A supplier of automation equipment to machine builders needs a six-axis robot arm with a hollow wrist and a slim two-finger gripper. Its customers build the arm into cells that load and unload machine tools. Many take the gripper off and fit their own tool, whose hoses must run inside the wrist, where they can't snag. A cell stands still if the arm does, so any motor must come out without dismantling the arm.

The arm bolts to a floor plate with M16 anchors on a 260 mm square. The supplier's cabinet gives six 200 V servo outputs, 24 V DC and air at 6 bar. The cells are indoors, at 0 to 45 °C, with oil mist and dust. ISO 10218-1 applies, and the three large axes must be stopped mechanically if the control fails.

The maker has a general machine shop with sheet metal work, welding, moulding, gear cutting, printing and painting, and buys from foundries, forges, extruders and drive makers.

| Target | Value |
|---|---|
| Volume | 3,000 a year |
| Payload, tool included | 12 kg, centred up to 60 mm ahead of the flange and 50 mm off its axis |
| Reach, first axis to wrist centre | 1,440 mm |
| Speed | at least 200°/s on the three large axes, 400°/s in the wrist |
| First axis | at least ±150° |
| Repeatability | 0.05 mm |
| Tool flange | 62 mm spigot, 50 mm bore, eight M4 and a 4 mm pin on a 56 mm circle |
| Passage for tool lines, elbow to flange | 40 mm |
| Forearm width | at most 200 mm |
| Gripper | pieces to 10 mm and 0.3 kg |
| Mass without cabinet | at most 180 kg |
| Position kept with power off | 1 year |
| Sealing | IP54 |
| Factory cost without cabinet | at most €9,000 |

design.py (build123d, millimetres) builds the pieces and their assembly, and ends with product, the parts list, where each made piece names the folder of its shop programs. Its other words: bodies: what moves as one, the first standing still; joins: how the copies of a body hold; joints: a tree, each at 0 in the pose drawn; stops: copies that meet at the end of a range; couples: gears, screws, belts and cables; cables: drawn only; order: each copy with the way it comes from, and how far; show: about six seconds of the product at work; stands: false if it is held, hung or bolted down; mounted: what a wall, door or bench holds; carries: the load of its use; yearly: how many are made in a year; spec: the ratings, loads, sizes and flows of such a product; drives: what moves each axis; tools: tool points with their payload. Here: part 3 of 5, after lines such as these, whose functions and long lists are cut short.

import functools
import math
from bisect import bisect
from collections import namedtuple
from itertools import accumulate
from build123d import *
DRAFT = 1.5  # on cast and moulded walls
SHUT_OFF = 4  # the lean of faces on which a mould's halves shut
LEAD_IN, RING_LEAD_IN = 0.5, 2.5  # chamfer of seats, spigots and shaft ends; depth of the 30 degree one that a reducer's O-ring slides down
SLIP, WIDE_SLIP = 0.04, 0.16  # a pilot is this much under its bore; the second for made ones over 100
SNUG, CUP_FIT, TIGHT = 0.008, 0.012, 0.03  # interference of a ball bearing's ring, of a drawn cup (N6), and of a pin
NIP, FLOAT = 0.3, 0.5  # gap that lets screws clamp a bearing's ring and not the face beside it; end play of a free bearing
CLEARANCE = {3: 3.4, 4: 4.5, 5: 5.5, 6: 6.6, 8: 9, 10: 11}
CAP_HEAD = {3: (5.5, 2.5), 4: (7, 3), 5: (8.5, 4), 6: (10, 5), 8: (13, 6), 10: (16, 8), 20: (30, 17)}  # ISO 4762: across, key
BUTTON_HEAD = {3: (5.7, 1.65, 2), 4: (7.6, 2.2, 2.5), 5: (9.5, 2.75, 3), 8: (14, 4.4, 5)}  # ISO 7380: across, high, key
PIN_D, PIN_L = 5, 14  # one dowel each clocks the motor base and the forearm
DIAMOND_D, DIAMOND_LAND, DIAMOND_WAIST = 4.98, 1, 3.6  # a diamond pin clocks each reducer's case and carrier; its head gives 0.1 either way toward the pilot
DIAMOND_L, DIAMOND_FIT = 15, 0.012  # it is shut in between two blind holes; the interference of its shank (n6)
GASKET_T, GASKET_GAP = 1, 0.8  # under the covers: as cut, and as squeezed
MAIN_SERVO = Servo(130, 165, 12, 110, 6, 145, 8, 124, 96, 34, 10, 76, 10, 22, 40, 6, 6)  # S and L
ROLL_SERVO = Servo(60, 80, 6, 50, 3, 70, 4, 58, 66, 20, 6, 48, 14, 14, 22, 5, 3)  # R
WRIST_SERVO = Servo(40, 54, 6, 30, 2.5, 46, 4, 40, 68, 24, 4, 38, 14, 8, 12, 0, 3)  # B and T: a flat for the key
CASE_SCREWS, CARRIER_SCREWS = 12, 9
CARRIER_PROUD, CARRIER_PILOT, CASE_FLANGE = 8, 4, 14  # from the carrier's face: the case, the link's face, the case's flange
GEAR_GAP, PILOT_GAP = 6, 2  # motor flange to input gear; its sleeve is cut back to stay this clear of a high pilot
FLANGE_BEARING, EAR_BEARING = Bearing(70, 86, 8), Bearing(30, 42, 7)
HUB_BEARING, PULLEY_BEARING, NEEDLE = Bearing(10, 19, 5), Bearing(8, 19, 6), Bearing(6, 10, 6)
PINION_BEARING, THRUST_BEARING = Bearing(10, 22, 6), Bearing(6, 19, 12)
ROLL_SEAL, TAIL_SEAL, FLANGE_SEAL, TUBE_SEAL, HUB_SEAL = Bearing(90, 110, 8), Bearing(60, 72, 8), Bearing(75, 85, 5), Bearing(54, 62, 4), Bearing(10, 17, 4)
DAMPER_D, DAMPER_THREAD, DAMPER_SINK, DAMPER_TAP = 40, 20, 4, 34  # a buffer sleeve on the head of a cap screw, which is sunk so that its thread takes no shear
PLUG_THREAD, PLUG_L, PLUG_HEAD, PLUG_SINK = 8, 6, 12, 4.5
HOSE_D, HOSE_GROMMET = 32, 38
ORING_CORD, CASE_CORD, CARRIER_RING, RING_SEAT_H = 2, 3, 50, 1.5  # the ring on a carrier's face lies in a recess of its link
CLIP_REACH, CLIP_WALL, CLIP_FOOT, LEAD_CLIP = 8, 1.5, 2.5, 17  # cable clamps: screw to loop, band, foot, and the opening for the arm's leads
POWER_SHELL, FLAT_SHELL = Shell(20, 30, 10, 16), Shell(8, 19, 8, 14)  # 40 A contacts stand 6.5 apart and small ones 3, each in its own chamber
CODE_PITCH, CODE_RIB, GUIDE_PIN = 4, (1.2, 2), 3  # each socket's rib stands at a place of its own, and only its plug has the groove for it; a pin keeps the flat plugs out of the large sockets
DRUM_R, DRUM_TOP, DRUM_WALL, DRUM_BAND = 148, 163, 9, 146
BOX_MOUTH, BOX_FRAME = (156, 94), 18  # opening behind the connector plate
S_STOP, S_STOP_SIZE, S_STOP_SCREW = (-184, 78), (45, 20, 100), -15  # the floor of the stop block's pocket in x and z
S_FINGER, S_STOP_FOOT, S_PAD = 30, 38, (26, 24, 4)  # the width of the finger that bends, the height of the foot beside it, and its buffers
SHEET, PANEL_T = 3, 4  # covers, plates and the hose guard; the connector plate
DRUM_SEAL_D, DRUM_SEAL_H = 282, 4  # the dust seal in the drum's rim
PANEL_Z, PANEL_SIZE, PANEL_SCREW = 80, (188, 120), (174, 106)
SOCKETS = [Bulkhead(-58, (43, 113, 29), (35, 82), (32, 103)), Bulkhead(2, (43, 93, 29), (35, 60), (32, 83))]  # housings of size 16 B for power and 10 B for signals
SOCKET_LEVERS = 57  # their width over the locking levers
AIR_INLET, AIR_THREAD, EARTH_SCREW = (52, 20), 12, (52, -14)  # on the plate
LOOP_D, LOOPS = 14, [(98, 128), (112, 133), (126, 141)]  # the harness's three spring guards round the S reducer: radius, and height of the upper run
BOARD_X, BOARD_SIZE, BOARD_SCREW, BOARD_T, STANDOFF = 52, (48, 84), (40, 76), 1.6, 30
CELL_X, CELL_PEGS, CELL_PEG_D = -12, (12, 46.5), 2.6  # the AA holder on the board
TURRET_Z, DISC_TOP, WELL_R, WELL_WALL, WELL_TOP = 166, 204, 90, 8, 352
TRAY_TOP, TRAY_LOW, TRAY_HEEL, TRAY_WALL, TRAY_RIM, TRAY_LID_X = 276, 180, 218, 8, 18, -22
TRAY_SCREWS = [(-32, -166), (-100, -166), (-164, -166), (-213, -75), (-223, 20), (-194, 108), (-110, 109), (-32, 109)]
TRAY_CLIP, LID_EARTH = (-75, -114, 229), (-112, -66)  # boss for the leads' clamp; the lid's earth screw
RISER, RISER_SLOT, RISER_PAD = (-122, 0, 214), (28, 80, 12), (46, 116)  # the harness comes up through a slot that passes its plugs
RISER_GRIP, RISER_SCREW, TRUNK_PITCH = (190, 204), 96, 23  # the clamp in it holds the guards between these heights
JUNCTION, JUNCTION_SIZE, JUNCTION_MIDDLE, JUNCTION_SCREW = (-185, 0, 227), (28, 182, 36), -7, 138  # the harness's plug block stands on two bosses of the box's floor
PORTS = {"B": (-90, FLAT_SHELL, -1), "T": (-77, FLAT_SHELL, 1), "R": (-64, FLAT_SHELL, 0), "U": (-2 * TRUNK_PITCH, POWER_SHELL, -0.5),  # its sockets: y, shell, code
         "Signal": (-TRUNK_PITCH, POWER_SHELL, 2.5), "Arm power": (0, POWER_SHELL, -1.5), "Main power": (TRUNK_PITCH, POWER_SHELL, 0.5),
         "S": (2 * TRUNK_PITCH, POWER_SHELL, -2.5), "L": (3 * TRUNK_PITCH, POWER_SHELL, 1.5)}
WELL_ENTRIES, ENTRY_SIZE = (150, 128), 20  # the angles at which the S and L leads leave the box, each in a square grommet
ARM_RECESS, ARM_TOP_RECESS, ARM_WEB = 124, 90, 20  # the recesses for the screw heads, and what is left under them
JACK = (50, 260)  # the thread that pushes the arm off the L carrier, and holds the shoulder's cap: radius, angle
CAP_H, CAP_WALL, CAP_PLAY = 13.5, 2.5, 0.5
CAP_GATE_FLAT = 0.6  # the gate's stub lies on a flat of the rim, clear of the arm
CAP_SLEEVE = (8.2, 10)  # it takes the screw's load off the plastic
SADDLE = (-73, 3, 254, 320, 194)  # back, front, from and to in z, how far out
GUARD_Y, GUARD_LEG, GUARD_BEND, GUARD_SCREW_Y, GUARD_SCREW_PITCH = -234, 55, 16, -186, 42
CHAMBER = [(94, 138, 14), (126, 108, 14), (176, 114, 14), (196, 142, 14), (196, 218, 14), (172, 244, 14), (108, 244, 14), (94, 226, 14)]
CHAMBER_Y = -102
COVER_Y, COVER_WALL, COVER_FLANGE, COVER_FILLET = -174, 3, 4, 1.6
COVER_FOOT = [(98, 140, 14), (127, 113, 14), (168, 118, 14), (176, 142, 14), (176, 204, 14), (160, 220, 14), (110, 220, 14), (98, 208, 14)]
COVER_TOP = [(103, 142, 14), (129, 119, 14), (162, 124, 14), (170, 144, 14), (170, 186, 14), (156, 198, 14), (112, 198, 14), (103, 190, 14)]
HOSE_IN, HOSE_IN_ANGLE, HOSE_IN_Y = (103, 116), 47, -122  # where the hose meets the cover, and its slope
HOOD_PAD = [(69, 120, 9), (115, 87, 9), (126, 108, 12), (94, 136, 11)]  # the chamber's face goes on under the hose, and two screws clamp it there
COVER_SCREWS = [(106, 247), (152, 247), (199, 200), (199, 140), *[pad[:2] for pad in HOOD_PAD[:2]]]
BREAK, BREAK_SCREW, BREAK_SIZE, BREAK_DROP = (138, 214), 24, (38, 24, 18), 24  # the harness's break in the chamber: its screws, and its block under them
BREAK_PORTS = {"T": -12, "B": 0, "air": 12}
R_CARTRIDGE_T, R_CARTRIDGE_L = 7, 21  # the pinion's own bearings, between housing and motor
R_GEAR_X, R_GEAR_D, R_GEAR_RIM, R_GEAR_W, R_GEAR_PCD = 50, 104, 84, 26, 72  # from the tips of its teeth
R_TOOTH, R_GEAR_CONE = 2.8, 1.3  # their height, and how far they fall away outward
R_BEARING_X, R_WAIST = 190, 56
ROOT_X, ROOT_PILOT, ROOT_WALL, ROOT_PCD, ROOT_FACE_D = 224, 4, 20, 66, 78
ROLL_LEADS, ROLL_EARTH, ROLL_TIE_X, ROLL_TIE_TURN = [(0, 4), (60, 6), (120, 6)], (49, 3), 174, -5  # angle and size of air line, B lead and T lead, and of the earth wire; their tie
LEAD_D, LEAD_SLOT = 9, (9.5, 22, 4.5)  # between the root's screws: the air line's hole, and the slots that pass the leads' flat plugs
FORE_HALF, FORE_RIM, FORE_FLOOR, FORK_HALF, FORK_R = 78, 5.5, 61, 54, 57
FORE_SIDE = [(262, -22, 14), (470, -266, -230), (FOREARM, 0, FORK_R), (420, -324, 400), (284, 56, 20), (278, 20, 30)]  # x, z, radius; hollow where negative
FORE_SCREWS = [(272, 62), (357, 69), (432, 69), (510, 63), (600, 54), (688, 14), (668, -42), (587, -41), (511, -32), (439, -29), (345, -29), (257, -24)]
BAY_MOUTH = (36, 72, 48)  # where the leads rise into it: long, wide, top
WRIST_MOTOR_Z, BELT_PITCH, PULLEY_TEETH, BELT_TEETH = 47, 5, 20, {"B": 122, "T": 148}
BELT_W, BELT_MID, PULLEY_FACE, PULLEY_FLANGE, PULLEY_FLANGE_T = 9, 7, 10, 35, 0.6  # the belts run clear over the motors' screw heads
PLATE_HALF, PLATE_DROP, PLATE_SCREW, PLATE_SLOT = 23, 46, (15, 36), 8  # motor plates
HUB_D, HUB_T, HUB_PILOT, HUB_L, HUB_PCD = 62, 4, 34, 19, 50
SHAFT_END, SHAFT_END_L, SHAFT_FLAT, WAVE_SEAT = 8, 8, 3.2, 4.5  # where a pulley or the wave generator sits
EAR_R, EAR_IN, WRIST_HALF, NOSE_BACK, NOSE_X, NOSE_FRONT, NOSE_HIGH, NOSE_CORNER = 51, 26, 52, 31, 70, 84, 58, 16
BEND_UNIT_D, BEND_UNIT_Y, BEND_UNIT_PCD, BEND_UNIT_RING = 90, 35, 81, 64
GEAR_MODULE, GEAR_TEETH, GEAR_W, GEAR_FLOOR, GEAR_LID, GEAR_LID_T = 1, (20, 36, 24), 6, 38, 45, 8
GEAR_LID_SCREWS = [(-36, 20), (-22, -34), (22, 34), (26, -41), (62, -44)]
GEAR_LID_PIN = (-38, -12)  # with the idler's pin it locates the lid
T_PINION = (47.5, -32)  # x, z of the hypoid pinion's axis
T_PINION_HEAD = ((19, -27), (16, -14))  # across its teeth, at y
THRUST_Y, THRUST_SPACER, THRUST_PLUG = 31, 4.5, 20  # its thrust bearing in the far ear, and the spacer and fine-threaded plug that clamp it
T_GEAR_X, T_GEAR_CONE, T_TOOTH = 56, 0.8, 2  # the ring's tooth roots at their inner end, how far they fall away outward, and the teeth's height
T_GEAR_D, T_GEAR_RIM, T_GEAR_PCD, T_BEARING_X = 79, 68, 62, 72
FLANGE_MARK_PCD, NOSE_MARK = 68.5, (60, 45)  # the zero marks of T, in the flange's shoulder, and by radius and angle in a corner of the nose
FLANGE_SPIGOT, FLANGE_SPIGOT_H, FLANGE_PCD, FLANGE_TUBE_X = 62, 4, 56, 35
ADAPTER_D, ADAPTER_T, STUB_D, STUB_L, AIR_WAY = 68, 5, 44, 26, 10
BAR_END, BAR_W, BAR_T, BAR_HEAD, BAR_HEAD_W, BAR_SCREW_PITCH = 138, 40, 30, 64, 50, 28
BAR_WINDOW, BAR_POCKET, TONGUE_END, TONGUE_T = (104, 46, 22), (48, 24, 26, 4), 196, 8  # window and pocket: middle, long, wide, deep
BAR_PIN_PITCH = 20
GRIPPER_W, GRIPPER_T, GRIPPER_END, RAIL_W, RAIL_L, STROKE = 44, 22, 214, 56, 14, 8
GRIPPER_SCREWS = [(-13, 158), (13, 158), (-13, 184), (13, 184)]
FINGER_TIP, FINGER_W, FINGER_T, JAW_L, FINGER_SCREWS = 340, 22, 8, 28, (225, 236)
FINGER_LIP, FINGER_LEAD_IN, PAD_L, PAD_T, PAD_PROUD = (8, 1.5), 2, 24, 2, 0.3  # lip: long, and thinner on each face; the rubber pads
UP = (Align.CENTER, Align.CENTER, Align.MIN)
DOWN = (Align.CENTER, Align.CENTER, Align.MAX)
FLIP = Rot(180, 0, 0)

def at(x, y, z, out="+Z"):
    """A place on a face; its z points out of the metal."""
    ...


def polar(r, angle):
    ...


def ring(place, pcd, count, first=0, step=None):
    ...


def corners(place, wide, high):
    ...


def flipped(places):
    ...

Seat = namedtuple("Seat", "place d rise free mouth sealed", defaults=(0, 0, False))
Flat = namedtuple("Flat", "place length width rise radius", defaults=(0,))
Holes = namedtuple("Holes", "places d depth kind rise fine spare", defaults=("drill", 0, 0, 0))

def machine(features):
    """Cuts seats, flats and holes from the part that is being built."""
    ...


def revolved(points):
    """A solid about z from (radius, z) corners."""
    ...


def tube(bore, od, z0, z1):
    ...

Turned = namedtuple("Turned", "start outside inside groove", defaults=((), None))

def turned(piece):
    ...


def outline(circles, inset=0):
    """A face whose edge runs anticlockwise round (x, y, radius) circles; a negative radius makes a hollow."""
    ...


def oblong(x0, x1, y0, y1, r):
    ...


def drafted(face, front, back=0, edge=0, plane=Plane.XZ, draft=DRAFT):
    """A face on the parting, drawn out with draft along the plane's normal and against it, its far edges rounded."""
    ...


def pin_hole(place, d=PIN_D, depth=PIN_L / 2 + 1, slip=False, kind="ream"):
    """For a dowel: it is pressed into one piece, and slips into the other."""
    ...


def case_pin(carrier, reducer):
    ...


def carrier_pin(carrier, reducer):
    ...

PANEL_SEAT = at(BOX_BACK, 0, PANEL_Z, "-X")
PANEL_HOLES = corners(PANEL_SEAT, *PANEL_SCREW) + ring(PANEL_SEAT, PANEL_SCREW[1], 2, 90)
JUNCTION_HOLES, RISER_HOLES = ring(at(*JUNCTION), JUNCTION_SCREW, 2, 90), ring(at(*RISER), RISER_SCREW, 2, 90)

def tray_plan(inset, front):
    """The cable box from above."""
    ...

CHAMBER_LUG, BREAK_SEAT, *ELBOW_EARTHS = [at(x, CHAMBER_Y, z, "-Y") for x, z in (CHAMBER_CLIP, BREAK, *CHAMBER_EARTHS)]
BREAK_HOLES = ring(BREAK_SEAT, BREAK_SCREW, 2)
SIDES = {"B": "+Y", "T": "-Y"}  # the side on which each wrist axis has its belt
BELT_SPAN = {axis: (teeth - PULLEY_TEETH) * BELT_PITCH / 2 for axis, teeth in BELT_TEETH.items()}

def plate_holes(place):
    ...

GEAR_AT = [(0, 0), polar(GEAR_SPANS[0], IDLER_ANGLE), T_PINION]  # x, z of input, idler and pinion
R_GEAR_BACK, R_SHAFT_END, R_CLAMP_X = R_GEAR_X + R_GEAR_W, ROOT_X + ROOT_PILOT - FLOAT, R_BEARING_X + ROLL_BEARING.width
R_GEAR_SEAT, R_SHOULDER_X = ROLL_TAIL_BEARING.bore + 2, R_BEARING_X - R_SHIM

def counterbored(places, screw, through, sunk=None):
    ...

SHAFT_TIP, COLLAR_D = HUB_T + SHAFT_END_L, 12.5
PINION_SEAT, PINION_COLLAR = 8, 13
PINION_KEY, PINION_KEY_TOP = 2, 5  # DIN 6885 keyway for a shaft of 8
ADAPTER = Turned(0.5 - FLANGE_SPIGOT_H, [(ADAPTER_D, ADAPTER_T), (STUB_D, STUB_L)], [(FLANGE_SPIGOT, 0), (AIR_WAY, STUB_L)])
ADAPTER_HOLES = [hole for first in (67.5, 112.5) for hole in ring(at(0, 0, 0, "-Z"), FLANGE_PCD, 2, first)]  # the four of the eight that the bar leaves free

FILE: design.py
ADAPTER_CUTS = [Holes(ADAPTER_HOLES, CLEARANCE[4], ADAPTER_T), Holes(ring(at(0, 0, 0, "-Z"), FLANGE_PCD, 1), 4.02, ADAPTER_T + 1, "ream"),
                *counterbored(ring(at(0, 0, 0, "-Z"), BAR_SCREW_PITCH, 2), 5, STUB_L),
                Flat(at(0, -FLANGE_MARK_PCD / 2 - 3, ADAPTER_T + 0.5, "-Z"), 9, 14, ADAPTER_T + FLANGE_SPIGOT_H, 4)]  # the gauge reaches the flange's zero mark through this notch
BAR_PINS = ring(at(0, 0, STUB_L), BAR_PIN_PITCH, 2, 90)
ADAPTER_PINS = Holes(BAR_PINS, 4, 6, "jig ream")


def make_tool_adapter():
    with BuildPart() as adapter:
        add(turned(ADAPTER))
        machine([*ADAPTER_CUTS, ADAPTER_PINS])
    return adapter.part


# ================================================================ pieces from flat bar; the gripper's lie along the T axis
TONGUE_Y = TONGUE_T - BAR_T / 2
BAR_CUTS = [*[Flat(at(side * BAR_W / 2, 0, BAR_HEAD + 75, out), BAR_T + 24, 150, (BAR_HEAD_W - BAR_W) / 2, 6) for side, out in ((1, "+X"), (-1, "-X"))],
            Flat(at(0, -BAR_T / 2 - 0.5, BAR_WINDOW[0], "+Y"), BAR_WINDOW[2], BAR_WINDOW[1], BAR_T + 0.5, 7),
            Flat(at(0, BAR_T / 2 - BAR_POCKET[3], BAR_POCKET[0], "+Y"), BAR_POCKET[2], BAR_POCKET[1], BAR_POCKET[3], 4),
            Flat(at(0, TONGUE_Y, BAR_END + 36, "+Y"), BAR_W + 24, 72, BAR_T - TONGUE_T, 6),
            Holes([at(x, TONGUE_Y, z, "+Y") for x, z in GRIPPER_SCREWS], 4, TONGUE_T, "tap through")]
BAR_DRILLING = [Holes(ring(at(0, 0, STUB_L, "-Z"), BAR_SCREW_PITCH, 2), 5, 12, "tap"), Holes([at(0, 0, STUB_L, "-Z")], AIR_WAY, BAR_WINDOW[0] - STUB_L - 10),
                Holes([at(0, 0, BAR_END)], AIR_WAY, BAR_END - BAR_WINDOW[0] - 10), Holes(flipped(BAR_PINS), 4.02, 6, "jig ream")]


def make_tool_bar():
    with BuildPart() as bar:
        with Locations((0, 0, STUB_L)):
            Box(BAR_HEAD_W, BAR_T, TONGUE_END - STUB_L, align=UP)
        machine(BAR_CUTS + BAR_DRILLING)
    return bar.part


STOP_CUTS = [Holes([at(S_STOP_SCREW, 0, S_STOP_FOOT)], CLEARANCE[6], S_STOP_FOOT),
             Flat(at(S_STOP_SIZE[0] / 2 - S_FINGER, 0, S_STOP_FOOT + 36, "-X"), S_STOP_SIZE[1] + 24, 72, S_STOP_SIZE[0] - S_FINGER, 6)]


def make_stop_block():
    """The turret's dog meets its buffers just past either end of S. The finger holds the drive's peak of 8.6 kN and gives at 15; folding by 50 degrees, it takes the 730 J of a runaway, and is renewed."""
    with BuildPart() as block:
        Box(*S_STOP_SIZE, align=UP)
        machine(STOP_CUTS)
    return block.part


# ================================================================ sheet pieces, each lying on z = 0
def pierce(points, d):
    """Round holes in the sketch that is being drawn."""
    add([Pos(*point) * Face(Wire.make_circle(d / 2)) for point in points], mode=Mode.SUBTRACT)


def points_of(places, plane):
    return [tuple((plane.inverse() * place).position)[:2] for place in places]


PANEL_TOP = at(0, 0, PANEL_T)
SOCKET_HOLES = [hole for housing in SOCKETS for hole in corners(PANEL_TOP * Pos(housing.x, 0), *housing.screws)]
STANDOFF_HOLES = corners(PANEL_TOP * Pos(BOARD_X, 0), *BOARD_SCREW)
PANEL_CUTS = [Holes(STANDOFF_HOLES, 3, PANEL_T, "tap through"), Holes([*SOCKET_HOLES, PANEL_TOP * Pos(*EARTH_SCREW)], 4, PANEL_T, "tap through")]


def connector_plate_flat():
    with BuildSketch() as flat:
        RectangleRounded(*PANEL_SIZE, 4)
        for housing in SOCKETS:
            with Locations((housing.x, 0)):
                RectangleRounded(*housing.cut, 2, mode=Mode.SUBTRACT)
        pierce(points_of(PANEL_HOLES, PANEL_SEAT), CLEARANCE[5])
        pierce([AIR_INLET], AIR_THREAD + 0.5)
    return flat.sketch


def make_connector_plate():
    with BuildPart() as plate:
        extrude(connector_plate_flat(), amount=PANEL_T)
        machine(PANEL_CUTS)
    return plate.part


LID_CUTS = [Holes([at(*LID_EARTH, SHEET)], 4, SHEET, "tap through")]


def turret_lid_flat():
    with BuildSketch() as flat:
        add(tray_plan(1, TRAY_LID_X - 1))
        Circle(WELL_R, mode=Mode.SUBTRACT)
        pierce(TRAY_SCREWS, CLEARANCE[5])
    return flat.sketch


def make_turret_lid():
    with BuildPart() as lid:
        extrude(turret_lid_flat(), amount=SHEET)
        machine(LID_CUTS)
    return lid.part


def forearm_cover_flat():
    with BuildSketch() as flat:
        add(outline(FORE_SIDE, 1))
        pierce(FORE_SCREWS, CLEARANCE[4])
    return flat.sketch


def make_forearm_cover():
    with BuildPart() as cover:
        extrude(forearm_cover_flat(), amount=SHEET)
    return cover.part


def plate_gasket_flat():
    with BuildSketch() as flat:
        RectangleRounded(*PANEL_SIZE, 4)
        RectangleRounded(BOX_MOUTH[0] + 1, BOX_MOUTH[1] + 1, 5, mode=Mode.SUBTRACT)
        pierce(points_of(PANEL_HOLES, PANEL_SEAT), CLEARANCE[5])
    return flat.sketch


def lid_gasket_flat():
    with BuildSketch() as opening:
        add(tray_plan(TRAY_RIM, TRAY_LID_X - TRAY_RIM))
        Circle(WELL_R + WELL_WALL, mode=Mode.SUBTRACT)
    with BuildSketch() as flat:
        add(turret_lid_flat())
        add(opening.sketch, mode=Mode.SUBTRACT)
    return flat.sketch


def elbow_gasket_flat():
    with BuildSketch() as flat:
        add([outline(CHAMBER, 2), outline(HOOD_PAD)])
        add(outline(COVER_FOOT, COVER_WALL), mode=Mode.SUBTRACT)
        pierce(COVER_SCREWS, CLEARANCE[4])
    return flat.sketch


def forearm_gasket_flat():
    with BuildSketch() as flat:
        add(outline(FORE_SIDE, 1))
        add(outline(FORE_SIDE, FORE_RIM + 0.5), mode=Mode.SUBTRACT)
        with Locations(*FORE_SCREWS):
            Circle(5)
        pierce(FORE_SCREWS, CLEARANCE[4])
    return flat.sketch


def gasket(flat):
    """As it is cut; squeezed, it sinks into both faces."""
    with BuildPart() as sheet:
        extrude(flat, amount=GASKET_T, dir=(0, 0, 1))
    return sheet.part


def make_plate_gasket():
    return gasket(plate_gasket_flat())


def make_lid_gasket():
    return gasket(lid_gasket_flat())


def make_elbow_gasket():
    return gasket(elbow_gasket_flat())


def make_forearm_gasket():
    return gasket(forearm_gasket_flat())


# A finger lies with its gripping edge toward x = 0, and runs along y
FINGER_ROOT, FINGER_X, PAD_END = GRIPPER_END + 5, PAD_PROUD + 0.05, FINGER_TIP - FINGER_LIP[0]
FINGER_CUTS = [Holes([at(FINGER_X + FINGER_W / 2, y, 0, "-Z") for y in FINGER_SCREWS], CLEARANCE[4], FINGER_T),
               *[Flat(at(FINGER_W / 2, PAD_END + 10, z, out), FINGER_W + 24, 20, FINGER_LIP[1], 6) for z, out in ((FINGER_LIP[1], "-Z"), (FINGER_T - FINGER_LIP[1], "+Z"))]]


def finger_flat():
    back, step, bevel = FINGER_X + FINGER_W, FINGER_X + PAD_T - PAD_PROUD, FINGER_LEAD_IN / math.tan(math.radians(30))
    with BuildSketch() as flat:
        Polygon((FINGER_X, FINGER_ROOT), (back, FINGER_ROOT), (back, FINGER_TIP), (FINGER_X + FINGER_LEAD_IN, FINGER_TIP), (FINGER_X, FINGER_TIP - bevel),
                (FINGER_X, PAD_END + 0.5), (step, PAD_END + 0.5), (step, PAD_END - PAD_L - 0.5), (FINGER_X, PAD_END - PAD_L - 0.5), align=None)
    return flat.sketch


def make_finger():
    with BuildPart() as finger:
        extrude(finger_flat(), amount=FINGER_T)
        machine(FINGER_CUTS)
    return finger.part


def finger_pad_flat():
    with BuildSketch() as flat:
        RectangleRounded(PAD_L, FINGER_T, 1)
    return flat.sketch


def make_finger_pad():
    with BuildPart() as pad:
        extrude(finger_pad_flat(), amount=PAD_T)
    return pad.part


def motor_plate_flat():
    with BuildSketch() as flat:
        add(outline([(-PLATE_HALF, 5 - PLATE_DROP, 3), (PLATE_HALF, 5 - PLATE_DROP, 3), (PLATE_HALF - 3, PLATE_HALF - 5, 3), (3 - PLATE_HALF, PLATE_HALF - 5, 3)]))
        Circle(WRIST_SERVO.pilot / 2 + 0.2, mode=Mode.SUBTRACT)
        pierce([polar(WRIST_SERVO.pcd / 2, angle) for angle in (45, 225)], CLEARANCE[4])
        with Locations(*points_of(plate_holes(Location()), Location())):  # the slots tighten the belt
            SlotCenterToCenter(PLATE_SLOT, CLEARANCE[5], mode=Mode.SUBTRACT)
    return flat.sketch


def make_motor_plate():
    with BuildPart() as plate:
        extrude(motor_plate_flat(), amount=SHEET)
    return plate.part


GEAR_LID_TOP = at(0, 0, GEAR_LID_T)
GEAR_LID_CUTS = [Seat(at(0, 0, GEAR_LID_T - EAR_BEARING.width), EAR_BEARING.od - 2 * SNUG, EAR_BEARING.width, EAR_BEARING.od - 3, EAR_BEARING.width),
                 Holes([GEAR_LID_TOP * Pos(*GEAR_AT[1])], NEEDLE.bore + 0.02, GEAR_LID_T + 1, "ream"),
                 *counterbored([GEAR_LID_TOP * Pos(*point) for point in GEAR_LID_SCREWS], 3, GEAR_LID_T),
                 pin_hole(GEAR_LID_TOP * Pos(*GEAR_LID_PIN), 4, GEAR_LID_T + 1, slip=True),
                 Holes([at(*T_PINION, 0, "-Z")], PINION_COLLAR + 2, 5, "sink")]  # room for the pinion's nut


def gear_lid_flat():
    with BuildSketch() as flat:
        add(outline([(0, 0, EAR_R - 2), (*GEAR_LID_SCREWS[-1], 5.5), (T_PINION[0] + 3.5, T_PINION[1] + 4, 15)]))
        Circle(EAR_BEARING.od / 2 - 1.5, mode=Mode.SUBTRACT)
    return flat.sketch


def make_gear_lid():
    with BuildPart() as lid:
        extrude(gear_lid_flat(), amount=GEAR_LID_T)
        machine(GEAR_LID_CUTS)
    return lid.part


GUARD_SPAN, GUARD_H = SADDLE[1] - SADDLE[0], SADDLE[3] - SADDLE[2]


def make_hose_guard():
    """A U of sheet; its back lies on z = 0 and its legs stand up."""
    with BuildPart() as guard:
        with BuildSketch(Plane.XZ):
            with Locations((0, GUARD_LEG)):
                RectangleRounded(GUARD_SPAN + 2 * SHEET, 2 * GUARD_LEG, GUARD_BEND + SHEET)
                RectangleRounded(GUARD_SPAN, 2 * (GUARD_LEG - SHEET), GUARD_BEND, mode=Mode.SUBTRACT)
                Rectangle(2 * GUARD_SPAN, 2 * GUARD_LEG, align=(Align.CENTER, Align.MIN), mode=Mode.SUBTRACT)
        extrude(amount=GUARD_H / 2, both=True)
        with BuildSketch(Plane.YZ):
            with Locations(*[(side * GUARD_SCREW_PITCH / 2, GUARD_SCREW_Y - GUARD_Y) for side in (-1, 1)]):
                Circle(CLEARANCE[5] / 2)
        extrude(amount=GUARD_SPAN, both=True, mode=Mode.SUBTRACT)
    return guard.part


def make_battery_board():
    with BuildPart() as board:
        with BuildSketch():
            Rectangle(*BOARD_SIZE)
            with GridLocations(*BOARD_SCREW, 2, 2):
                Circle(1.6, mode=Mode.SUBTRACT)
            pierce([(CELL_X + side * CELL_PEGS[0] / 2, side * CELL_PEGS[1] / 2) for side in (-1, 1)], CELL_PEG_D)
        extrude(amount=BOARD_T)
    return board.part


# ================================================================ the moulded covers of shoulder and elbow, lying on z = 0
CAP_R = (ARM_RECESS - CAP_PLAY) / 2
CAP_GATE = at(CAP_R - CAP_GATE_FLAT, 0, 0, "+X") * Rot(-DRAFT / 2, 0, 0)


def shoulder_cap_dome(wall=0):
    with BuildPart() as dome:
        add(drafted(Face(Wire.make_circle(CAP_R - wall)), CAP_H - wall, 0, CAP_WALL + 1 - wall, Plane.XY))
        split(bisect_by=Plane(CAP_GATE).offset(-wall), keep=Keep.BOTTOM)
    return dome.part


def shoulder_cap_room():
    hole, taper = (CAP_SLEEVE[1] + SLIP) / 2, CAP_H * math.tan(math.radians(1))
    with BuildPart() as room:
        add(shoulder_cap_dome(CAP_WALL))
        with Locations(polar(*JACK)):  # the screw's boss
            Cone(hole + 2, hole + 2 + taper, CAP_H, align=UP, mode=Mode.SUBTRACT)
            Cone(hole + taper, hole, CAP_H, align=UP)
    return room.part


def make_shoulder_cap():
    with BuildPart() as cap:
        add(shoulder_cap_dome())
        add(shoulder_cap_room(), mode=Mode.SUBTRACT)
    return cap.part


HOOD = Plane((*HOSE_IN, 0), (*polar(1, HOSE_IN_ANGLE + 90), 0), (*polar(1, HOSE_IN_ANGLE), 0))  # its z runs along the hose
HOOD_L, HOOD_HALF, COVER_SEAT_Y = 22, HOSE_GROMMET / 2, CHAMBER_Y - GASKET_GAP


def hood(half, start):
    """An arch over the hose, open toward the housing."""
    middle = COVER_SEAT_Y - HOSE_IN_Y
    with BuildPart() as arch:
        with BuildSketch(HOOD.offset(start)):
            add(outline([(0, middle, half), (0, -30, half + 1.3)]))
        extrude(amount=14 - start)
        split(bisect_by=Plane.XY)
        split(bisect_by=Plane(HOOD.offset(start + 0.1).location * Rot(SHUT_OFF, 0, 0)))
    return arch.part


def cover_dome(wall):
    with BuildPart() as dome:
        loft([outline(COVER_FOOT, wall), Pos(0, 0, CHAMBER_Y - COVER_Y - wall) * outline(COVER_TOP, wall)], ruled=True)
        fillet(dome.faces().sort_by(Axis.Z)[-1].edges(), 8 - wall)
    return dome.part


@functools.cache
def elbow_cover_outside():
    with BuildPart() as cover:
        add(cover_dome(0))
        add(hood(HOOD_HALF + COVER_WALL, -HOOD_L))
        fillet(cover.edges(Select.NEW).filter_by(lambda edge: edge.center().Z > 1), COVER_FILLET)
        add([drafted(face, COVER_FLANGE, plane=Plane.XY, draft=draft) for face, draft in ((outline(CHAMBER, 2), DRAFT), (outline(HOOD_PAD), SHUT_OFF))])
        foot = cover.faces().filter_by(Plane.XY).sort_by(Axis.Z)[1].inner_wires()[0]
        fillet(foot.edges().filter_by(lambda edge: HOOD.to_local_coords(edge.center()).Z > 1 - HOOD_L), COVER_FILLET)  # all round but for the hood's mouth
    return cover.part


@functools.cache
def elbow_cover_room():
    with BuildPart() as room:
        add(cover_dome(COVER_WALL))
        add(hood(HOOD_HALF, COVER_WALL - HOOD_L))
        add(hood(HOSE_D / 2 + 0.5, -HOOD_L - 10))  # the lip that is left keeps the hose's insert in
        with Locations(*COVER_SCREWS):
            Cylinder(CLEARANCE[4] / 2, COVER_FLANGE, align=UP)
    return room.part


def make_elbow_cover():
    with BuildPart() as cover:
        add(elbow_cover_outside())
        add(elbow_cover_room(), mode=Mode.SUBTRACT)
    return cover.part


def make_hose_insert():
    """The bought rubber that the hood presses round the hose and onto the housing; it grips in the corrugations."""
    with BuildPart() as insert:
        add(hood(HOOD_HALF + 0.3, COVER_WALL - HOOD_L + 0.7))
        split(bisect_by=HOOD.offset(-6), keep=Keep.BOTTOM)
        add(HOOD.location * Pos(0, COVER_SEAT_Y - HOSE_IN_Y) * tube(0, HOSE_D - 1, -HOOD_L, 0), mode=Mode.SUBTRACT)
    return insert.part


# ================================================================ bought servo motors: the flange is z = 0, the shaft points to -z


def servo_section(servo):
    with BuildSketch() as shape:
        Rectangle(servo.body, servo.body)
        Circle(servo.body * (0.55 if servo.frame > 80 else 0.65), mode=Mode.INTERSECT)
        if servo.key:  # room for the screws' heads and their key
            pierce([polar(servo.pcd / 2, 45 + 90 * k) for k in range(4)], CAP_HEAD[servo.screw][0] + 2)
    return shape.sketch


def servo_plug(servo):
    """The middle of the power and encoder plug's back, and its sizes."""
    size = max(servo.frame, 60)
    return (-servo.body / 2, 0, 0.62 * servo.stator), (0.14 * size, 0.3 * size, 0.26 * size)


def make_servo_stator(servo):
    with BuildPart() as stator:
        with BuildSketch():
            Rectangle(servo.frame, servo.frame)
            Circle(servo.corner / 2, mode=Mode.INTERSECT)
            pierce([polar(servo.pcd / 2, 45 + 90 * k) for k in range(4)], CLEARANCE[servo.screw] if servo.key else servo.screw)
        extrude(amount=servo.flange)
        extrude(Pos(0, 0, servo.flange) * servo_section(servo), amount=servo.stator - servo.flange)
        Cylinder((servo.pilot - SLIP) / 2, servo.pilot_h, align=DOWN)
        if servo.key:
            add(tube(servo.pilot + 1, servo.pilot + 6.4, 0, 0.78 * ORING_CORD), mode=Mode.SUBTRACT)  # O-ring groove
        with Locations(servo_plug(servo)[0]):
            Box(*servo_plug(servo)[1], align=(Align.MAX, Align.CENTER, Align.CENTER))
        if servo is MAIN_SERVO:  # the terminal room's raised cover
            with Locations((0, -servo.body / 2, 0.75 * servo.stator)):
                Box(50, 12, 34)
        add(tube(0, 0.56 * servo.body + 1, servo.flange + 3, servo.stator - 5), mode=Mode.SUBTRACT)  # air gap round the rotor
        add(tube(0, servo.shaft + 2.06, -servo.pilot_h, servo.stator), mode=Mode.SUBTRACT)
    return stator.part


def make_servo_brake(servo):
    with BuildPart() as brake:
        extrude(Pos(0, 0, servo.stator) * servo_section(servo), amount=servo.brake)
        add(tube(0, 0.7 * servo.body + 1, servo.stator + 3.8, servo.stator + 8.2), mode=Mode.SUBTRACT)  # the disc lies between two linings
        add(tube(0, servo.shaft + 2.06, servo.stator, servo.stator + servo.brake), mode=Mode.SUBTRACT)
    return brake.part


def make_servo_encoder(servo):
    start = servo.stator + servo.brake
    with BuildPart() as encoder:
        if servo is MAIN_SERVO:  # a round, ribbed end shield
            with BuildSketch(Plane.XY.offset(start)):
                Circle(servo.body / 2 + 2)
                with PolarLocations(servo.body / 2 + 2, 36, 5):
                    Rectangle(7, 5, mode=Mode.SUBTRACT)
                pierce([polar(servo.pcd / 2, 45 + 90 * k) for k in range(4)], CAP_HEAD[servo.screw][0] + 6)
            extrude(amount=servo.end)
        else:
            extrude(Pos(0, 0, start) * servo_section(servo), amount=servo.end)
        with Locations((0, 0, start + servo.end)):
            Cylinder(servo.cap / 2, servo.cap_h, align=UP)
        fillet(encoder.edges().group_by(Axis.Z)[-1], 3)
        add(tube(0, servo.cap - 8, start, start + servo.end + servo.cap_h - 4), mode=Mode.SUBTRACT)
    return encoder.part


def make_servo_rotor(servo):
    """Shaft, magnets, brake disc and code disc."""
    start, neck = servo.stator + servo.brake, GEAR_GAP - 1 if servo.key else HUB_T
    with BuildPart() as rotor:
        add(tube(0, servo.shaft - 0.02, -servo.shaft_l, 0))
        if servo.key:
            with Locations((servo.shaft / 2, 0, 1 - servo.shaft_l)):
                Box(0.8 * servo.key, servo.key, servo.shaft_l - GEAR_GAP - 4, align=UP)
        else:
            with Locations((SHAFT_FLAT, 0, -servo.shaft_l)):
                Box(2, servo.shaft, servo.shaft_l, align=(Align.MIN, Align.CENTER, Align.MIN), mode=Mode.SUBTRACT)
        add(tube(0, servo.shaft + 2, -neck, start + 4))
        add(tube(0, 0.56 * servo.body, servo.flange + 3.2, servo.stator - 5.2))
        add(tube(0, 0.7 * servo.body, servo.stator + 4, servo.stator + 8))
        add(tube(0, servo.cap - 14, start + 3, start + 4))
        add(tube(0, servo.tap, -servo.shaft_l, 3.5 * servo.tap - servo.shaft_l), mode=Mode.SUBTRACT)
    return rotor.part


def make_input_gear(servo, length, sleeve, tip):
    """A reducer's input gear, bored and keyed for its motor, in the motor's frame."""
    mouth = -max(GEAR_GAP, servo.pilot_h + PILOT_GAP)
    with BuildPart() as gear:
        add(turned(Turned(-GEAR_GAP - length, [(tip, -servo.shaft_l - 3), (sleeve, mouth)], [(CLEARANCE[servo.tap], -servo.shaft_l), (servo.shaft, mouth)])))
        with Locations((servo.shaft / 2, 0, -servo.shaft_l)):
            Box(0.8 * servo.key + 0.4, servo.key + 0.02, servo.shaft_l, align=UP, mode=Mode.SUBTRACT)
    return gear.part


# ================================================================ bought reducers: the carrier's face is z = 0
def case_groove_z(reducer):
    return -CASE_FLANGE - reducer.flange - 8


def make_reducer_case(reducer):
    seat = -CASE_FLANGE - reducer.flange
    with BuildPart() as case:
        add(turned(Turned(-reducer.length, [(reducer.pilot - SLIP, seat), (reducer.od, -CASE_FLANGE), (reducer.pcd - CAP_HEAD[reducer.screw][0] - 4, -CARRIER_PROUD)],
                          [(reducer.carrier + 0.06, 8 - reducer.length), (reducer.carrier + 10.5, -CASE_FLANGE - 2), (reducer.carrier + 0.06, -CARRIER_PROUD)])))
        add(tube(reducer.pilot - 4.8, reducer.pilot + 1, case_groove_z(reducer) - 2, case_groove_z(reducer) + 2), mode=Mode.SUBTRACT)
        machine([Holes(ring(at(0, 0, -CASE_FLANGE), reducer.pcd, CASE_SCREWS, 15), CLEARANCE[reducer.screw], reducer.flange),
                 pin_hole(case_pin(Location(), reducer) * FLIP, slip=True)])
    return case.part


def carrier_holes(reducer):
    return Holes(ring(Location(), reducer.carrier_pcd, CARRIER_SCREWS), reducer.carrier_screw, 19, "sink")


def make_reducer_carrier(reducer):
    with BuildPart() as carrier:
        add(turned(Turned(-reducer.length, [(reducer.carrier - SLIP, 8.05 - reducer.length), (reducer.carrier + 10, -CASE_FLANGE - 2.05), (reducer.carrier - SLIP, 0)], [(reducer.bore, 0)])))
        machine([carrier_holes(reducer), pin_hole(carrier_pin(Location(), reducer))])
    return carrier.part


# The flat strain wave unit of B: z = 0 is its seat in the wrist's ear
BEND_RING_H, BEND_UNIT_H, WAVE_D = 15, FORK_HALF - BEND_UNIT_Y, 40
BEND_UNIT_HOLES = Holes(ring(at(0, 0, BEND_UNIT_H), HUB_PCD, 6), 4, 7, "sink")


def make_bend_flexspline():
    with BuildPart() as outer:
        add(turned(Turned(0, [(BEND_UNIT_D - SLIP, BEND_RING_H)], [(BEND_UNIT_RING + 0.06, 4), (BEND_UNIT_RING + 6.5, 12), (BEND_UNIT_RING + 0.06, BEND_RING_H)])))
        add(tube(WAVE_D, BEND_UNIT_RING + 4, 0, 0.6))
        add(tube(WAVE_D, WAVE_D + 1.2, 0, 8.5))
        machine([Holes(ring(at(0, 0, BEND_RING_H), BEND_UNIT_PCD, 8, 22.5), CLEARANCE[3], BEND_RING_H)])
    return outer.part


def make_bend_circular_spline():
    with BuildPart() as inner:
        add(turned(Turned(1, [(BEND_UNIT_RING, 4.05), (BEND_UNIT_RING + 6, 11.95), (BEND_UNIT_RING, BEND_UNIT_H)],
                          [(WAVE_D + 1.5, 9.3), (EAR_BEARING.bore + SLIP, BEND_UNIT_H - 1.5), (HUB_PILOT + 0.5, BEND_UNIT_H)])))
        machine([BEND_UNIT_HOLES])
    return inner.part


def flatted_bore(length):
    """The room for a shaft's end with its flat."""
    with BuildPart() as bore:
        Cylinder(SHAFT_END / 2, length, align=UP)
        split(bisect_by=Plane.YZ.offset(SHAFT_FLAT + 0.03), keep=Keep.BOTTOM)
    return bore.part


WAVE_TOP = 9
WAVE_THREAD = Holes([at(0, 0, WAVE_TOP - WAVE_SEAT - 0.2)], 4, WAVE_TOP - WAVE_SEAT - 0.2, "sink")


def make_wave_generator():
    with BuildPart() as plug:
        add([tube(0, WAVE_D - 0.2, 1.5, 8.5), tube(0, COLLAR_D, 0, WAVE_TOP)])
        add(WAVE_THREAD.places[0] * flatted_bore(WAVE_TOP), mode=Mode.SUBTRACT)
        machine([WAVE_THREAD])
    return plug.part


# The hypoid pinions are drawn over the tips of their teeth, and the rings to the roots of theirs, so that the gap between them is the tip clearance
# R: a pitch radius of 5.7 at the ring's mean radius of 47 gives a lead of 6.3 degrees, a spiral of 37 and a normal module of 1.25; it runs back freely
R_GEAR_WEB, T_GEAR_WEB, R_PINION_HEAD = 12, 11, ((16.2, -29), (12.4, -51))  # the head: across its teeth, at z
R_PINION_JOURNAL, R_PINION_RACE = 25, (33, -20, -2)  # race: across, from, to

def make_roll_cartridge():
    """The R pinion's flange, with a preloaded pair of angular contact bearings 25 x 42 x 9 in its long pilot; z = 0 is its seat on the housing."""
    servo, (race, z0, z1) = ROLL_SERVO, R_PINION_RACE
    with BuildPart() as cartridge:
        with BuildSketch():
            Rectangle(servo.frame, servo.frame)
            Circle(servo.corner / 2, mode=Mode.INTERSECT)
            pierce([polar(servo.pcd / 2, 45 + 90 * k) for k in range(4)], CLEARANCE[servo.screw])
        extrude(amount=R_CARTRIDGE_T)
        add(turned(Turned(-R_CARTRIDGE_L, [(servo.pilot - SLIP, 1)])))
        add([tube(0, servo.pilot, R_CARTRIDGE_T - 4, R_CARTRIDGE_T), tube(0, R_PINION_JOURNAL + 2, -R_CARTRIDGE_L, R_CARTRIDGE_T), tube(0, race + 0.04, z0 - 0.03, z1 + 0.03),
             tube(servo.pilot + 1, servo.pilot + 6.4, 0, 0.78 * ORING_CORD)], mode=Mode.SUBTRACT)
    return cartridge.part


def make_roll_pinion():
    """It turns in the cartridge, which takes its thrust; the motor's keyed shaft slides in it."""
    servo, (race, z0, z1), top = ROLL_SERVO, R_PINION_RACE, R_CARTRIDGE_T - GEAR_GAP
    floor, ((heel, heel_z), (toe, toe_z)) = R_CARTRIDGE_T - servo.shaft_l - 1, R_PINION_HEAD
    with BuildPart() as pinion:
        add(turned(Turned(-R_CARTRIDGE_L, [(R_PINION_JOURNAL, z0), (race, z1), (R_PINION_JOURNAL, top)])))
        add(revolved([(0, toe_z), (toe / 2, toe_z), (heel / 2, heel_z), (R_PINION_JOURNAL / 2 - 2, -R_CARTRIDGE_L), (0, -R_CARTRIDGE_L)]))
        add(tube(0, servo.shaft, floor, top), mode=Mode.SUBTRACT)
        with Locations((servo.shaft / 2, 0, floor)):
            Box(0.8 * servo.key + 0.4, servo.key + 0.02, top - floor, align=UP, mode=Mode.SUBTRACT)
    return pinion.part


def make_roll_ring_gear():
    with BuildPart() as gear:
        add(turned(Turned(R_GEAR_X + R_TOOTH, [(R_GEAR_D, R_GEAR_BACK)], [(R_GEAR_RIM, R_GEAR_BACK - R_GEAR_WEB), (R_GEAR_SEAT + SLIP, R_GEAR_BACK)])))
        add(Pos(0, 0, R_GEAR_X + R_TOOTH) * revolved([(R_GEAR_RIM / 2, 0), (R_GEAR_D / 2, 0), (R_GEAR_D / 2, R_GEAR_CONE)]), mode=Mode.SUBTRACT)
        machine([Holes(ring(at(0, 0, R_GEAR_BACK), R_GEAR_PCD, 6), CLEARANCE[5], R_GEAR_WEB)])
    return gear.part


def make_turn_ring_gear():
    with BuildPart() as gear:
        add(turned(Turned(T_GEAR_X, [(T_GEAR_D, T_BEARING_X - 1), (FLANGE_SEAL.bore, T_BEARING_X)], [(T_GEAR_RIM, T_BEARING_X - T_GEAR_WEB), (TUBE_SEAL.bore + SLIP, T_BEARING_X)])))
        add(revolved([(T_GEAR_RIM / 2, T_GEAR_X), (T_GEAR_D / 2, T_GEAR_X), (T_GEAR_D / 2, T_GEAR_X + T_GEAR_CONE)]), mode=Mode.SUBTRACT)
        machine([Holes(ring(at(0, 0, T_BEARING_X), T_GEAR_PCD, 6), CLEARANCE[3], T_GEAR_WEB)])
    return gear.part


PINION_THREAD, PINION_THREAD_L, PINION_NUT_T = 6, 4.2, 3
PINION_HEAD_END, PINION_TAIL_END = GEAR_W + 0.8, 0.2 - GEAR_FLOOR - THRUST_Y - THRUST_BEARING.width  # where its two threads begin


def make_turn_pinion():
    """z = 0 is the floor of the gears' pocket. One nut clamps its tail in the thrust bearing, the other its gear against the floating bearing."""
    (heel, heel_y), (toe, toe_y) = T_PINION_HEAD
    tail, back, end = -GEAR_FLOOR - THRUST_Y, -PINION_BEARING.width, PINION_THREAD / 2
    low, top = PINION_TAIL_END - PINION_THREAD_L, PINION_HEAD_END + PINION_THREAD_L
    journal, seat = (PINION_BEARING.bore - SNUG) / 2, (PINION_SEAT - SNUG) / 2
    with BuildPart() as pinion:
        add(revolved([(0, low), (end - 0.5, low), (end, low + 0.5), (end, tail), (4.4, tail), (4.4, -GEAR_FLOOR - toe_y), (toe / 2, -GEAR_FLOOR - toe_y), (heel / 2, -GEAR_FLOOR - heel_y),
                      (PINION_COLLAR / 2, back - 1), (PINION_COLLAR / 2, back), (journal, back), (journal, -0.2), (seat, -0.2), (seat, PINION_HEAD_END), (end, PINION_HEAD_END),
                      (end, top - 0.5), (end - 0.5, top), (0, top)]))
        add(make_pinion_key(PINION_KEY - 0.04), mode=Mode.SUBTRACT)
    return pinion.part


def make_pinion_key(width=PINION_KEY - 0.02):
    with BuildPart() as key:
        with Locations((PINION_KEY_TOP - 0.2, 0, 0.4)):
            Box(PINION_KEY, width, 6, align=(Align.MAX, Align.CENTER, Align.MIN))
    return key.part


THRUST_PLUG_L = WRIST_HALF - THRUST_Y - THRUST_BEARING.width - THRUST_SPACER


def make_thrust_plug():
    with BuildPart() as plug:
        add(turned(Turned(-THRUST_PLUG_L, [(THRUST_PLUG, 0)])))
        with BuildSketch():
            RegularPolygon(4, 6, major_radius=False)
        extrude(amount=-3, mode=Mode.SUBTRACT)
    return plug.part


# ================================================================ bought belts and pulleys, round-tooth 5 mm
PULLEY_R, BELT_LAND, BELT_BACK, BELT_TOOTH = PULLEY_TEETH * BELT_PITCH / (2 * math.pi), 0.57, 1.2, 2
PULLEY_WALL = 2


def make_pulley(screw, outer_flange=True):
    start, end = BELT_MID - PULLEY_FACE / 2, BELT_MID + PULLEY_FACE / 2 + PULLEY_FLANGE_T
    with BuildPart() as pulley:
        with BuildSketch(Plane.XY.offset(start)):
            Circle(PULLEY_R - BELT_LAND)
            with PolarLocations(PULLEY_R - BELT_LAND, PULLEY_TEETH):
                Polygon((0.3, 1.9), (-2.2, 1), (-2.2, -1), (0.3, -1.9), align=None, mode=Mode.SUBTRACT)
        extrude(amount=end - start)
        add([tube(0, COLLAR_D, 0, start), tube(0, PULLEY_FLANGE, start - PULLEY_FLANGE_T, start)])
        if outer_flange:
            add(tube(0, PULLEY_FLANGE, end - PULLEY_FLANGE_T, end))
        add([flatted_bore(SHAFT_END_L), tube(0, CLEARANCE[screw], 0, end), tube(0, 9, SHAFT_END_L + PULLEY_WALL, end)], mode=Mode.SUBTRACT)
    return pulley.part


def make_belt(axis):
    span, half = BELT_SPAN[axis], math.pi * PULLEY_R

    def on_loop(s, out):
        s %= 2 * (span + half)
        side, s = (1, s) if s < span + half else (-1, s - span - half)
        x, y = polar(PULLEY_R + out, 90 - math.degrees(max(s - span, 0) / PULLEY_R))
        return side * (min(s, span) - span / 2 + x) + span / 2, side * y

    tooth = [(-1.5, -BELT_LAND), (-0.8, -BELT_LAND - BELT_TOOTH), (0.8, -BELT_LAND - BELT_TOOTH), (1.5, -BELT_LAND)]
    with BuildPart() as belt:
        with BuildSketch():
            with Locations((span / 2, 0)):
                SlotCenterToCenter(span, 2 * (PULLEY_R + BELT_BACK))
            Polygon(*[on_loop(k * BELT_PITCH + s, out) for k in range(BELT_TEETH[axis]) for s, out in tooth][::-1], align=None, mode=Mode.SUBTRACT)
        extrude(amount=BELT_W / 2, both=True)
    return belt.part


# ================================================================ bought bearings, seals and small parts
def ring_diameters(bearing):
    return [bearing.bore + share * (bearing.od - bearing.bore) for share in (1 / 3, 0.44, 2 / 3)]


def make_inner_ring(bearing):
    (land, race, _), w = ring_diameters(bearing), bearing.width
    with BuildPart() as inner:
        add(turned(Turned(0, [(land, w / 4 + 0.03), (race, 3 * w / 4 - 0.03), (land, w)], [(bearing.bore, w)])))
    return inner.part


def make_outer_ring(bearing):
    (land, race, rim), w = ring_diameters(bearing), bearing.width
    with BuildPart() as outer:  # with the rollers or balls and the shields
        add(turned(Turned(0, [(bearing.od, w)], [(rim, 0.3), (land + 0.04, w / 4), (race + 0.04, 3 * w / 4), (land + 0.04, w - 0.3), (rim, w)])))
    return outer.part


def make_needle_bearing():
    with BuildPart() as cup:
        add(turned(Turned(0, [(NEEDLE.od, NEEDLE.width)], [(NEEDLE.bore + 0.03, NEEDLE.width)])))
    return cup.part


def make_shim(bore, od, thickness):
    with BuildPart() as shim:
        add(tube(bore, od, 0, thickness))
    return shim.part


def make_lip_seal(seal):
    """As sold: its rubber skin stands over the bore, and its lip under the shaft."""
    r, out, w = seal.bore / 2 - 0.3, seal.od / 2 + 0.1, seal.width
    with BuildPart() as lip:
        add(revolved([(r + 0.6, w), (out - 0.3, w), (out, w - 0.3), (out, 0.4), (out - 0.4, 0), (out - 1.3, 0), (out - 1.3, w - 1.3), (r + 1.4, w - 1.3), (r + 1.4, w / 4), (r + 0.5, w / 4), (r, w / 2)]))
    return lip.part


def make_o_ring(bore, cord):
    with BuildPart() as o_ring:
        Torus((bore + cord) / 2, cord / 2)
    return o_ring.part


def make_screw(standard, d, length):
    """z = 0 is the face under the head."""
    across, high, key = BUTTON_HEAD[d] if standard == "ISO7380" else (CAP_HEAD[d][0], d, CAP_HEAD[d][1])
    crown = [(across / 2, 0.15 * high), (0.4 * across, 0.6 * high), (0.62 * key, high)] if standard == "ISO7380" else [(across / 2, 0.9 * high), (0.45 * across, high)]
    with BuildPart() as screw:
        add(revolved([(0, -length), (0.4 * d, -length), (d / 2, 0.1 * d - length), (d / 2, 0), (across / 2, 0), *crown, (0, high)]))
        with BuildSketch(Plane.XY.offset(high)):
            RegularPolygon(key / 2, 6, major_radius=False)
        extrude(amount=-0.55 * high, mode=Mode.SUBTRACT)
    return screw.part


def make_pin(d, length):
    with BuildPart() as pin:
        add(turned(Turned(0, [(d, length)])))
    return pin.part


def make_diamond_pin():
    """Its round half is pressed in; its head bears on two lands, at +y and -y."""
    with BuildPart() as pin:
        add(turned(Turned(0, [(PIN_D + DIAMOND_FIT, DIAMOND_L / 2), (DIAMOND_D, DIAMOND_L)])))
        with BuildSketch(Plane.XY.offset(DIAMOND_L / 2)):
            Circle(PIN_D)
            land = (DIAMOND_LAND / 2, math.sqrt(DIAMOND_D ** 2 - DIAMOND_LAND ** 2) / 2)
            half = [(land[0], -PIN_D / 2 - 1), (land[0], -land[1]), (DIAMOND_WAIST / 2, 0), land, (land[0], PIN_D / 2 + 1)]
            Polygon(*half, *[(-x, -y) for x, y in half], align=None, mode=Mode.SUBTRACT)
        extrude(amount=DIAMOND_L / 2, mode=Mode.SUBTRACT)
    return pin.part


def make_plug():
    with BuildPart() as plug:
        add(turned(Turned(-PLUG_L + 1, [(PLUG_THREAD, 0), (PLUG_HEAD, 4)])))
        with BuildSketch(Plane.XY.offset(4)):
            RegularPolygon(2, 6, major_radius=False)
        extrude(amount=-3.5, mode=Mode.SUBTRACT)
    return plug.part


def make_damper():
    with BuildPart() as damper:
        add(turned(Turned(0, [(DAMPER_D, DAMPER_THREAD - DAMPER_SINK)], [(CAP_HEAD[DAMPER_THREAD][0] - 0.6, DAMPER_THREAD - DAMPER_SINK)])))
    return damper.part


def make_stop_pad():
    with BuildPart() as pad:
        Box(*S_PAD, align=UP)
    return pad.part


def make_drum_seal():
    """Its lip stands 0.3 into the turret's underside."""
    r, lip = DRUM_SEAL_D / 2, TURRET_Z - DRUM_TOP + 0.3
    with BuildPart() as seal:
        add(revolved([(r - 3.5, -DRUM_SEAL_H), (r + 0.15, -DRUM_SEAL_H), (r + 0.15, -0.2), (r - 1.2, -0.2), (r + 0.5, lip), (r - 0.7, lip), (r - 3.5, -1)]))
    return seal.part


PLUG_RIM = 1.5  # of a blanking plug's head, round its hole


def make_hole_plug(hole):
    with BuildPart() as plug:
        add(turned(Turned(-5, [(hole + 0.3, 0), (hole + 2 * PLUG_RIM, 1.2)])))
    return plug.part


SOCKET_TAIL, AIR_TAIL = 15, 16  # how far each reaches in from the plate's outer face


def make_socket(housing, code):
    with BuildPart() as socket:
        with BuildSketch():
            RectangleRounded(*housing.size[:2], 4)
            pierce(points_of(corners(Location(), *housing.screws), Location()), CLEARANCE[4])
        extrude(amount=4)
        with BuildSketch():
            RectangleRounded(housing.size[0], housing.cut[1] + 13, 4)
        extrude(amount=housing.size[2])
        with Locations(*[at(side * housing.size[0] / 2, 0, housing.size[2] - 12, out) for side, out in ((1, "+X"), (-1, "-X"))]):  # locking levers
            Cylinder(4, (SOCKET_LEVERS - housing.size[0]) / 2, align=UP)
            with Locations((0, 4, 3)):
                Box(housing.cut[1], 12, 3, align=UP)
        with BuildSketch(Plane.XY.offset(housing.size[2])):  # coded mouth
            RectangleRounded(*housing.cut, 2)
            with Locations((code * CODE_PITCH, housing.cut[1] / 2)):
                Rectangle(5, 6, mode=Mode.SUBTRACT)
        extrude(amount=-14, mode=Mode.SUBTRACT)
        with BuildSketch():
            RectangleRounded(housing.cut[0] - 1, housing.cut[1] - 1, 2)
        extrude(amount=-SOCKET_TAIL)
    return socket.part


def make_air_inlet():
    with BuildPart() as inlet:
        with BuildSketch():
            RegularPolygon(7, 6, major_radius=False)
        extrude(amount=6)
        add(turned(Turned(-AIR_TAIL, [(AIR_THREAD, 0), (9.5, 16)], [(4, -3), (3, 3), (4, 16)])))
    return inlet.part


def make_standoff():
    with BuildPart() as standoff:
        with BuildSketch():
            RegularPolygon(2.75, 6, major_radius=False)
        extrude(amount=STANDOFF)
        Cylinder(1.5, PANEL_T, align=DOWN)
        add(tube(0, 3, STANDOFF - 7, STANDOFF), mode=Mode.SUBTRACT)
    return standoff.part


LUG_T, LUG_L, NUT_T, SPRING_WASHER = 0.8, 18, 3.2, (4.1, 7.6, 0.9)


def make_lock_washer():
    with BuildPart() as washer:
        with BuildSketch():
            Circle(4)
            Circle(2.15, mode=Mode.SUBTRACT)
            with PolarLocations(4, 10):
                Rectangle(2, 0.6, mode=Mode.SUBTRACT)
        extrude(amount=LUG_T)
    return washer.part


def make_ring_lug():
    with BuildPart() as lug:
        with BuildSketch():
            add(outline([(0, 0, 4), (10 - LUG_L, 0, 2)]))
            Circle(2.15, mode=Mode.SUBTRACT)
        extrude(amount=LUG_T)
        add(at(-LUG_L, 0, 2.2, "+X") * tube(3, 4.4, 0, 10))
    return lug.part


def make_nut(d, flats, high):
    with BuildPart() as nut:
        with BuildSketch():
            RegularPolygon(flats / 2, 6, major_radius=False)
            Circle(d / 2, mode=Mode.SUBTRACT)
        extrude(amount=high)
    return nut.part


def make_clip(wide, high, corner):
    """A cable clamp; its screw stands on the origin, and the leads pass along y."""
    loop = oblong(CLIP_REACH, CLIP_REACH + wide + 2 * CLIP_WALL, 0, high + 2 * CLIP_WALL, corner)
    with BuildPart() as clip:
        with BuildSketch(Plane.XZ):
            with Locations((-6, 0)):
                Rectangle(CLIP_REACH + corner + 6, CLIP_FOOT, align=(Align.MIN, Align.MIN))
            add(outline(loop))
            add(outline(loop, CLIP_WALL), mode=Mode.SUBTRACT)
        extrude(amount=6, both=True)
        add(tube(0, CLEARANCE[5], 0, 3), mode=Mode.SUBTRACT)
    return clip.part


RISER_FLANGE = (36, 110, 4)


def make_riser_clamp():
    """Its halves are screwed together round the harness; their rubber lining grips each guard, and above the guard's end its cores. z = 0 is under its flange."""
    low, high = [z - RISER[2] for z in RISER_GRIP]
    with BuildPart() as clamp:
        with BuildSketch():
            RectangleRounded(*RISER_FLANGE[:2], 8)
            pierce(points_of(RISER_HOLES, at(*RISER)), CLEARANCE[5])
        extrude(amount=RISER_FLANGE[2])
        with BuildSketch():
            RectangleRounded(RISER_SLOT[0] - NIP, RISER_SLOT[1] - NIP, RISER_SLOT[2])
        extrude(amount=low)
        chamfer(clamp.edges().group_by(Axis.Z)[0], 1)
        with GridLocations(0, TRUNK_PITCH, 1, len(LOOPS)):
            r = LOOP_D / 2
            add(revolved([(0, low), (r + 1, low), (r, low + 3), (r, high), (r - 1, high), (r - 1, -2), (r + 1, RISER_FLANGE[2]), (0, RISER_FLANGE[2])]), mode=Mode.SUBTRACT)
    return clamp.part


def make_grommet(hole, cable, length):
    """It grips its cable and its hole; z = 0 is the wall's outer face."""
    with BuildPart() as grommet:
        add(turned(Turned(-length, [(hole + 0.4, 0), (hole + 4, 2)], [(cable - 0.5, 2)])))
    return grommet.part


def make_entry_plate():
    with BuildPart() as plate:
        with BuildSketch():
            RectangleRounded(BAY_MOUTH[0] + 1.4, BAY_MOUTH[1] + 0.4, 1)
        extrude(amount=3)
    return plate.part


def make_well_grommet():
    with BuildPart() as grommet:
        Box(WELL_WALL + 1, ENTRY_SIZE + 0.4, ENTRY_SIZE + 0.1, align=UP)
        add(at(0, 0, ENTRY_SIZE / 2, "+X") * tube(0, 9.5, -WELL_WALL, WELL_WALL), mode=Mode.SUBTRACT)
    return grommet.part


BUSH_ENDS = (-3, 12)  # the bushes stand out of the roll shaft's shoulder, so that no steel edge meets a lead


def make_air_line_bush():
    with BuildPart() as bush:
        add(turned(Turned(BUSH_ENDS[0], [(LEAD_D + 0.4, BUSH_ENDS[1])], [(ROLL_LEADS[0][1] - 0.4, BUSH_ENDS[1])])))
    return bush.part


def make_lead_bush(*lines):
    """Split, for a slot whose middle the first of its lines (angle, size) takes."""
    with BuildPart() as bush:
        with BuildSketch(Plane.XY.offset(BUSH_ENDS[0])):
            RectangleRounded(LEAD_SLOT[0] + 0.4, LEAD_SLOT[1] + 0.4, LEAD_SLOT[2] + 0.2)
            for angle, d in lines:
                x, y = polar(ROOT_PCD / 2, angle - lines[0][0])
                pierce([(x - ROOT_PCD / 2, y)], d - 0.4)
        extrude(amount=BUSH_ENDS[1] - BUSH_ENDS[0])
    return bush.part


def make_roll_tie():
    """Round the roll shaft's waist and the three leads that lie on it."""
    held = [*[(*polar((R_WAIST + d) / 2, angle), d / 2) for angle, d in ROLL_LEADS], (0, 0, R_WAIST / 2 - 0.03)]
    with BuildPart() as tie:
        with BuildSketch():
            add(outline(held, -1.3))
            add(outline(held), mode=Mode.SUBTRACT)
            with Locations((0, -R_WAIST / 2 - 0.5)):
                Rectangle(8, 5, align=(Align.CENTER, Align.MAX))
        extrude(amount=2.4, both=True)
    return tie.part


def junction_socket(name):
    return at(JUNCTION_SIZE[0] / 2, PORTS[name][0], JUNCTION_SIZE[2] / 2, "+X")


def break_socket(name):
    return at(BREAK_PORTS[name], -BREAK_DROP, 0, "-Z")


def coded_nose(name, play=0):
    """The room of a socket under z = 0, or with play the nose of its plug."""
    _, shell, code = PORTS[name]
    with BuildPart() as nose:
        with BuildSketch():
            RectangleRounded(shell.wide - play, shell.high - play, 2)
            with Locations((shell.wide / 2, code * CODE_PITCH)):
                Rectangle(2 * CODE_RIB[0] + play, CODE_RIB[1] + play, mode=Mode.SUBTRACT)
            if shell is POWER_SHELL:
                Circle((GUIDE_PIN + play) / 2, mode=Mode.SUBTRACT)
        extrude(amount=-shell.engaged)
    return nose.part


def make_junction():
    with BuildPart() as block:
        with Locations((0, JUNCTION_MIDDLE)):
            Box(*JUNCTION_SIZE, align=UP)
        fillet(block.edges().filter_by(Axis.Z), 3)
        add([junction_socket(name) * coded_nose(name) for name in PORTS], mode=Mode.SUBTRACT)
        machine([Holes(ring(at(0, 0, JUNCTION_SIZE[2]), JUNCTION_SCREW, 2, 90), CLEARANCE[4], JUNCTION_SIZE[2])])
    return block.part


def make_elbow_block():
    """The hose's B and T leads and its air line end in its top; its sockets look into the barrel."""
    with BuildPart() as block:
        with BuildSketch():
            add(outline(oblong(-BREAK_SIZE[0] / 2, BREAK_SIZE[0] / 2, -BREAK_DROP, 6, 3)))
            pierce(points_of(BREAK_HOLES, BREAK_SEAT), CLEARANCE[4])
        extrude(amount=SHEET)
        with Locations((0, -BREAK_DROP)):
            Box(*BREAK_SIZE, align=UP)
        add([break_socket(axis) * coded_nose(axis) for axis in SIDES], mode=Mode.SUBTRACT)
        machine([Holes([break_socket("air")], ROLL_LEADS[0][1], BREAK_SIZE[2])])
    return block.part


def make_harness_plug(name):
    shell = PORTS[name][1]
    with BuildPart() as plug:
        with BuildSketch():
            RectangleRounded(shell.wide, shell.high, 2)
        extrude(amount=shell.proud)
        chamfer(plug.edges().group_by(Axis.Z)[-1], LEAD_IN)
        add(coded_nose(name, 0.06))
    return plug.part
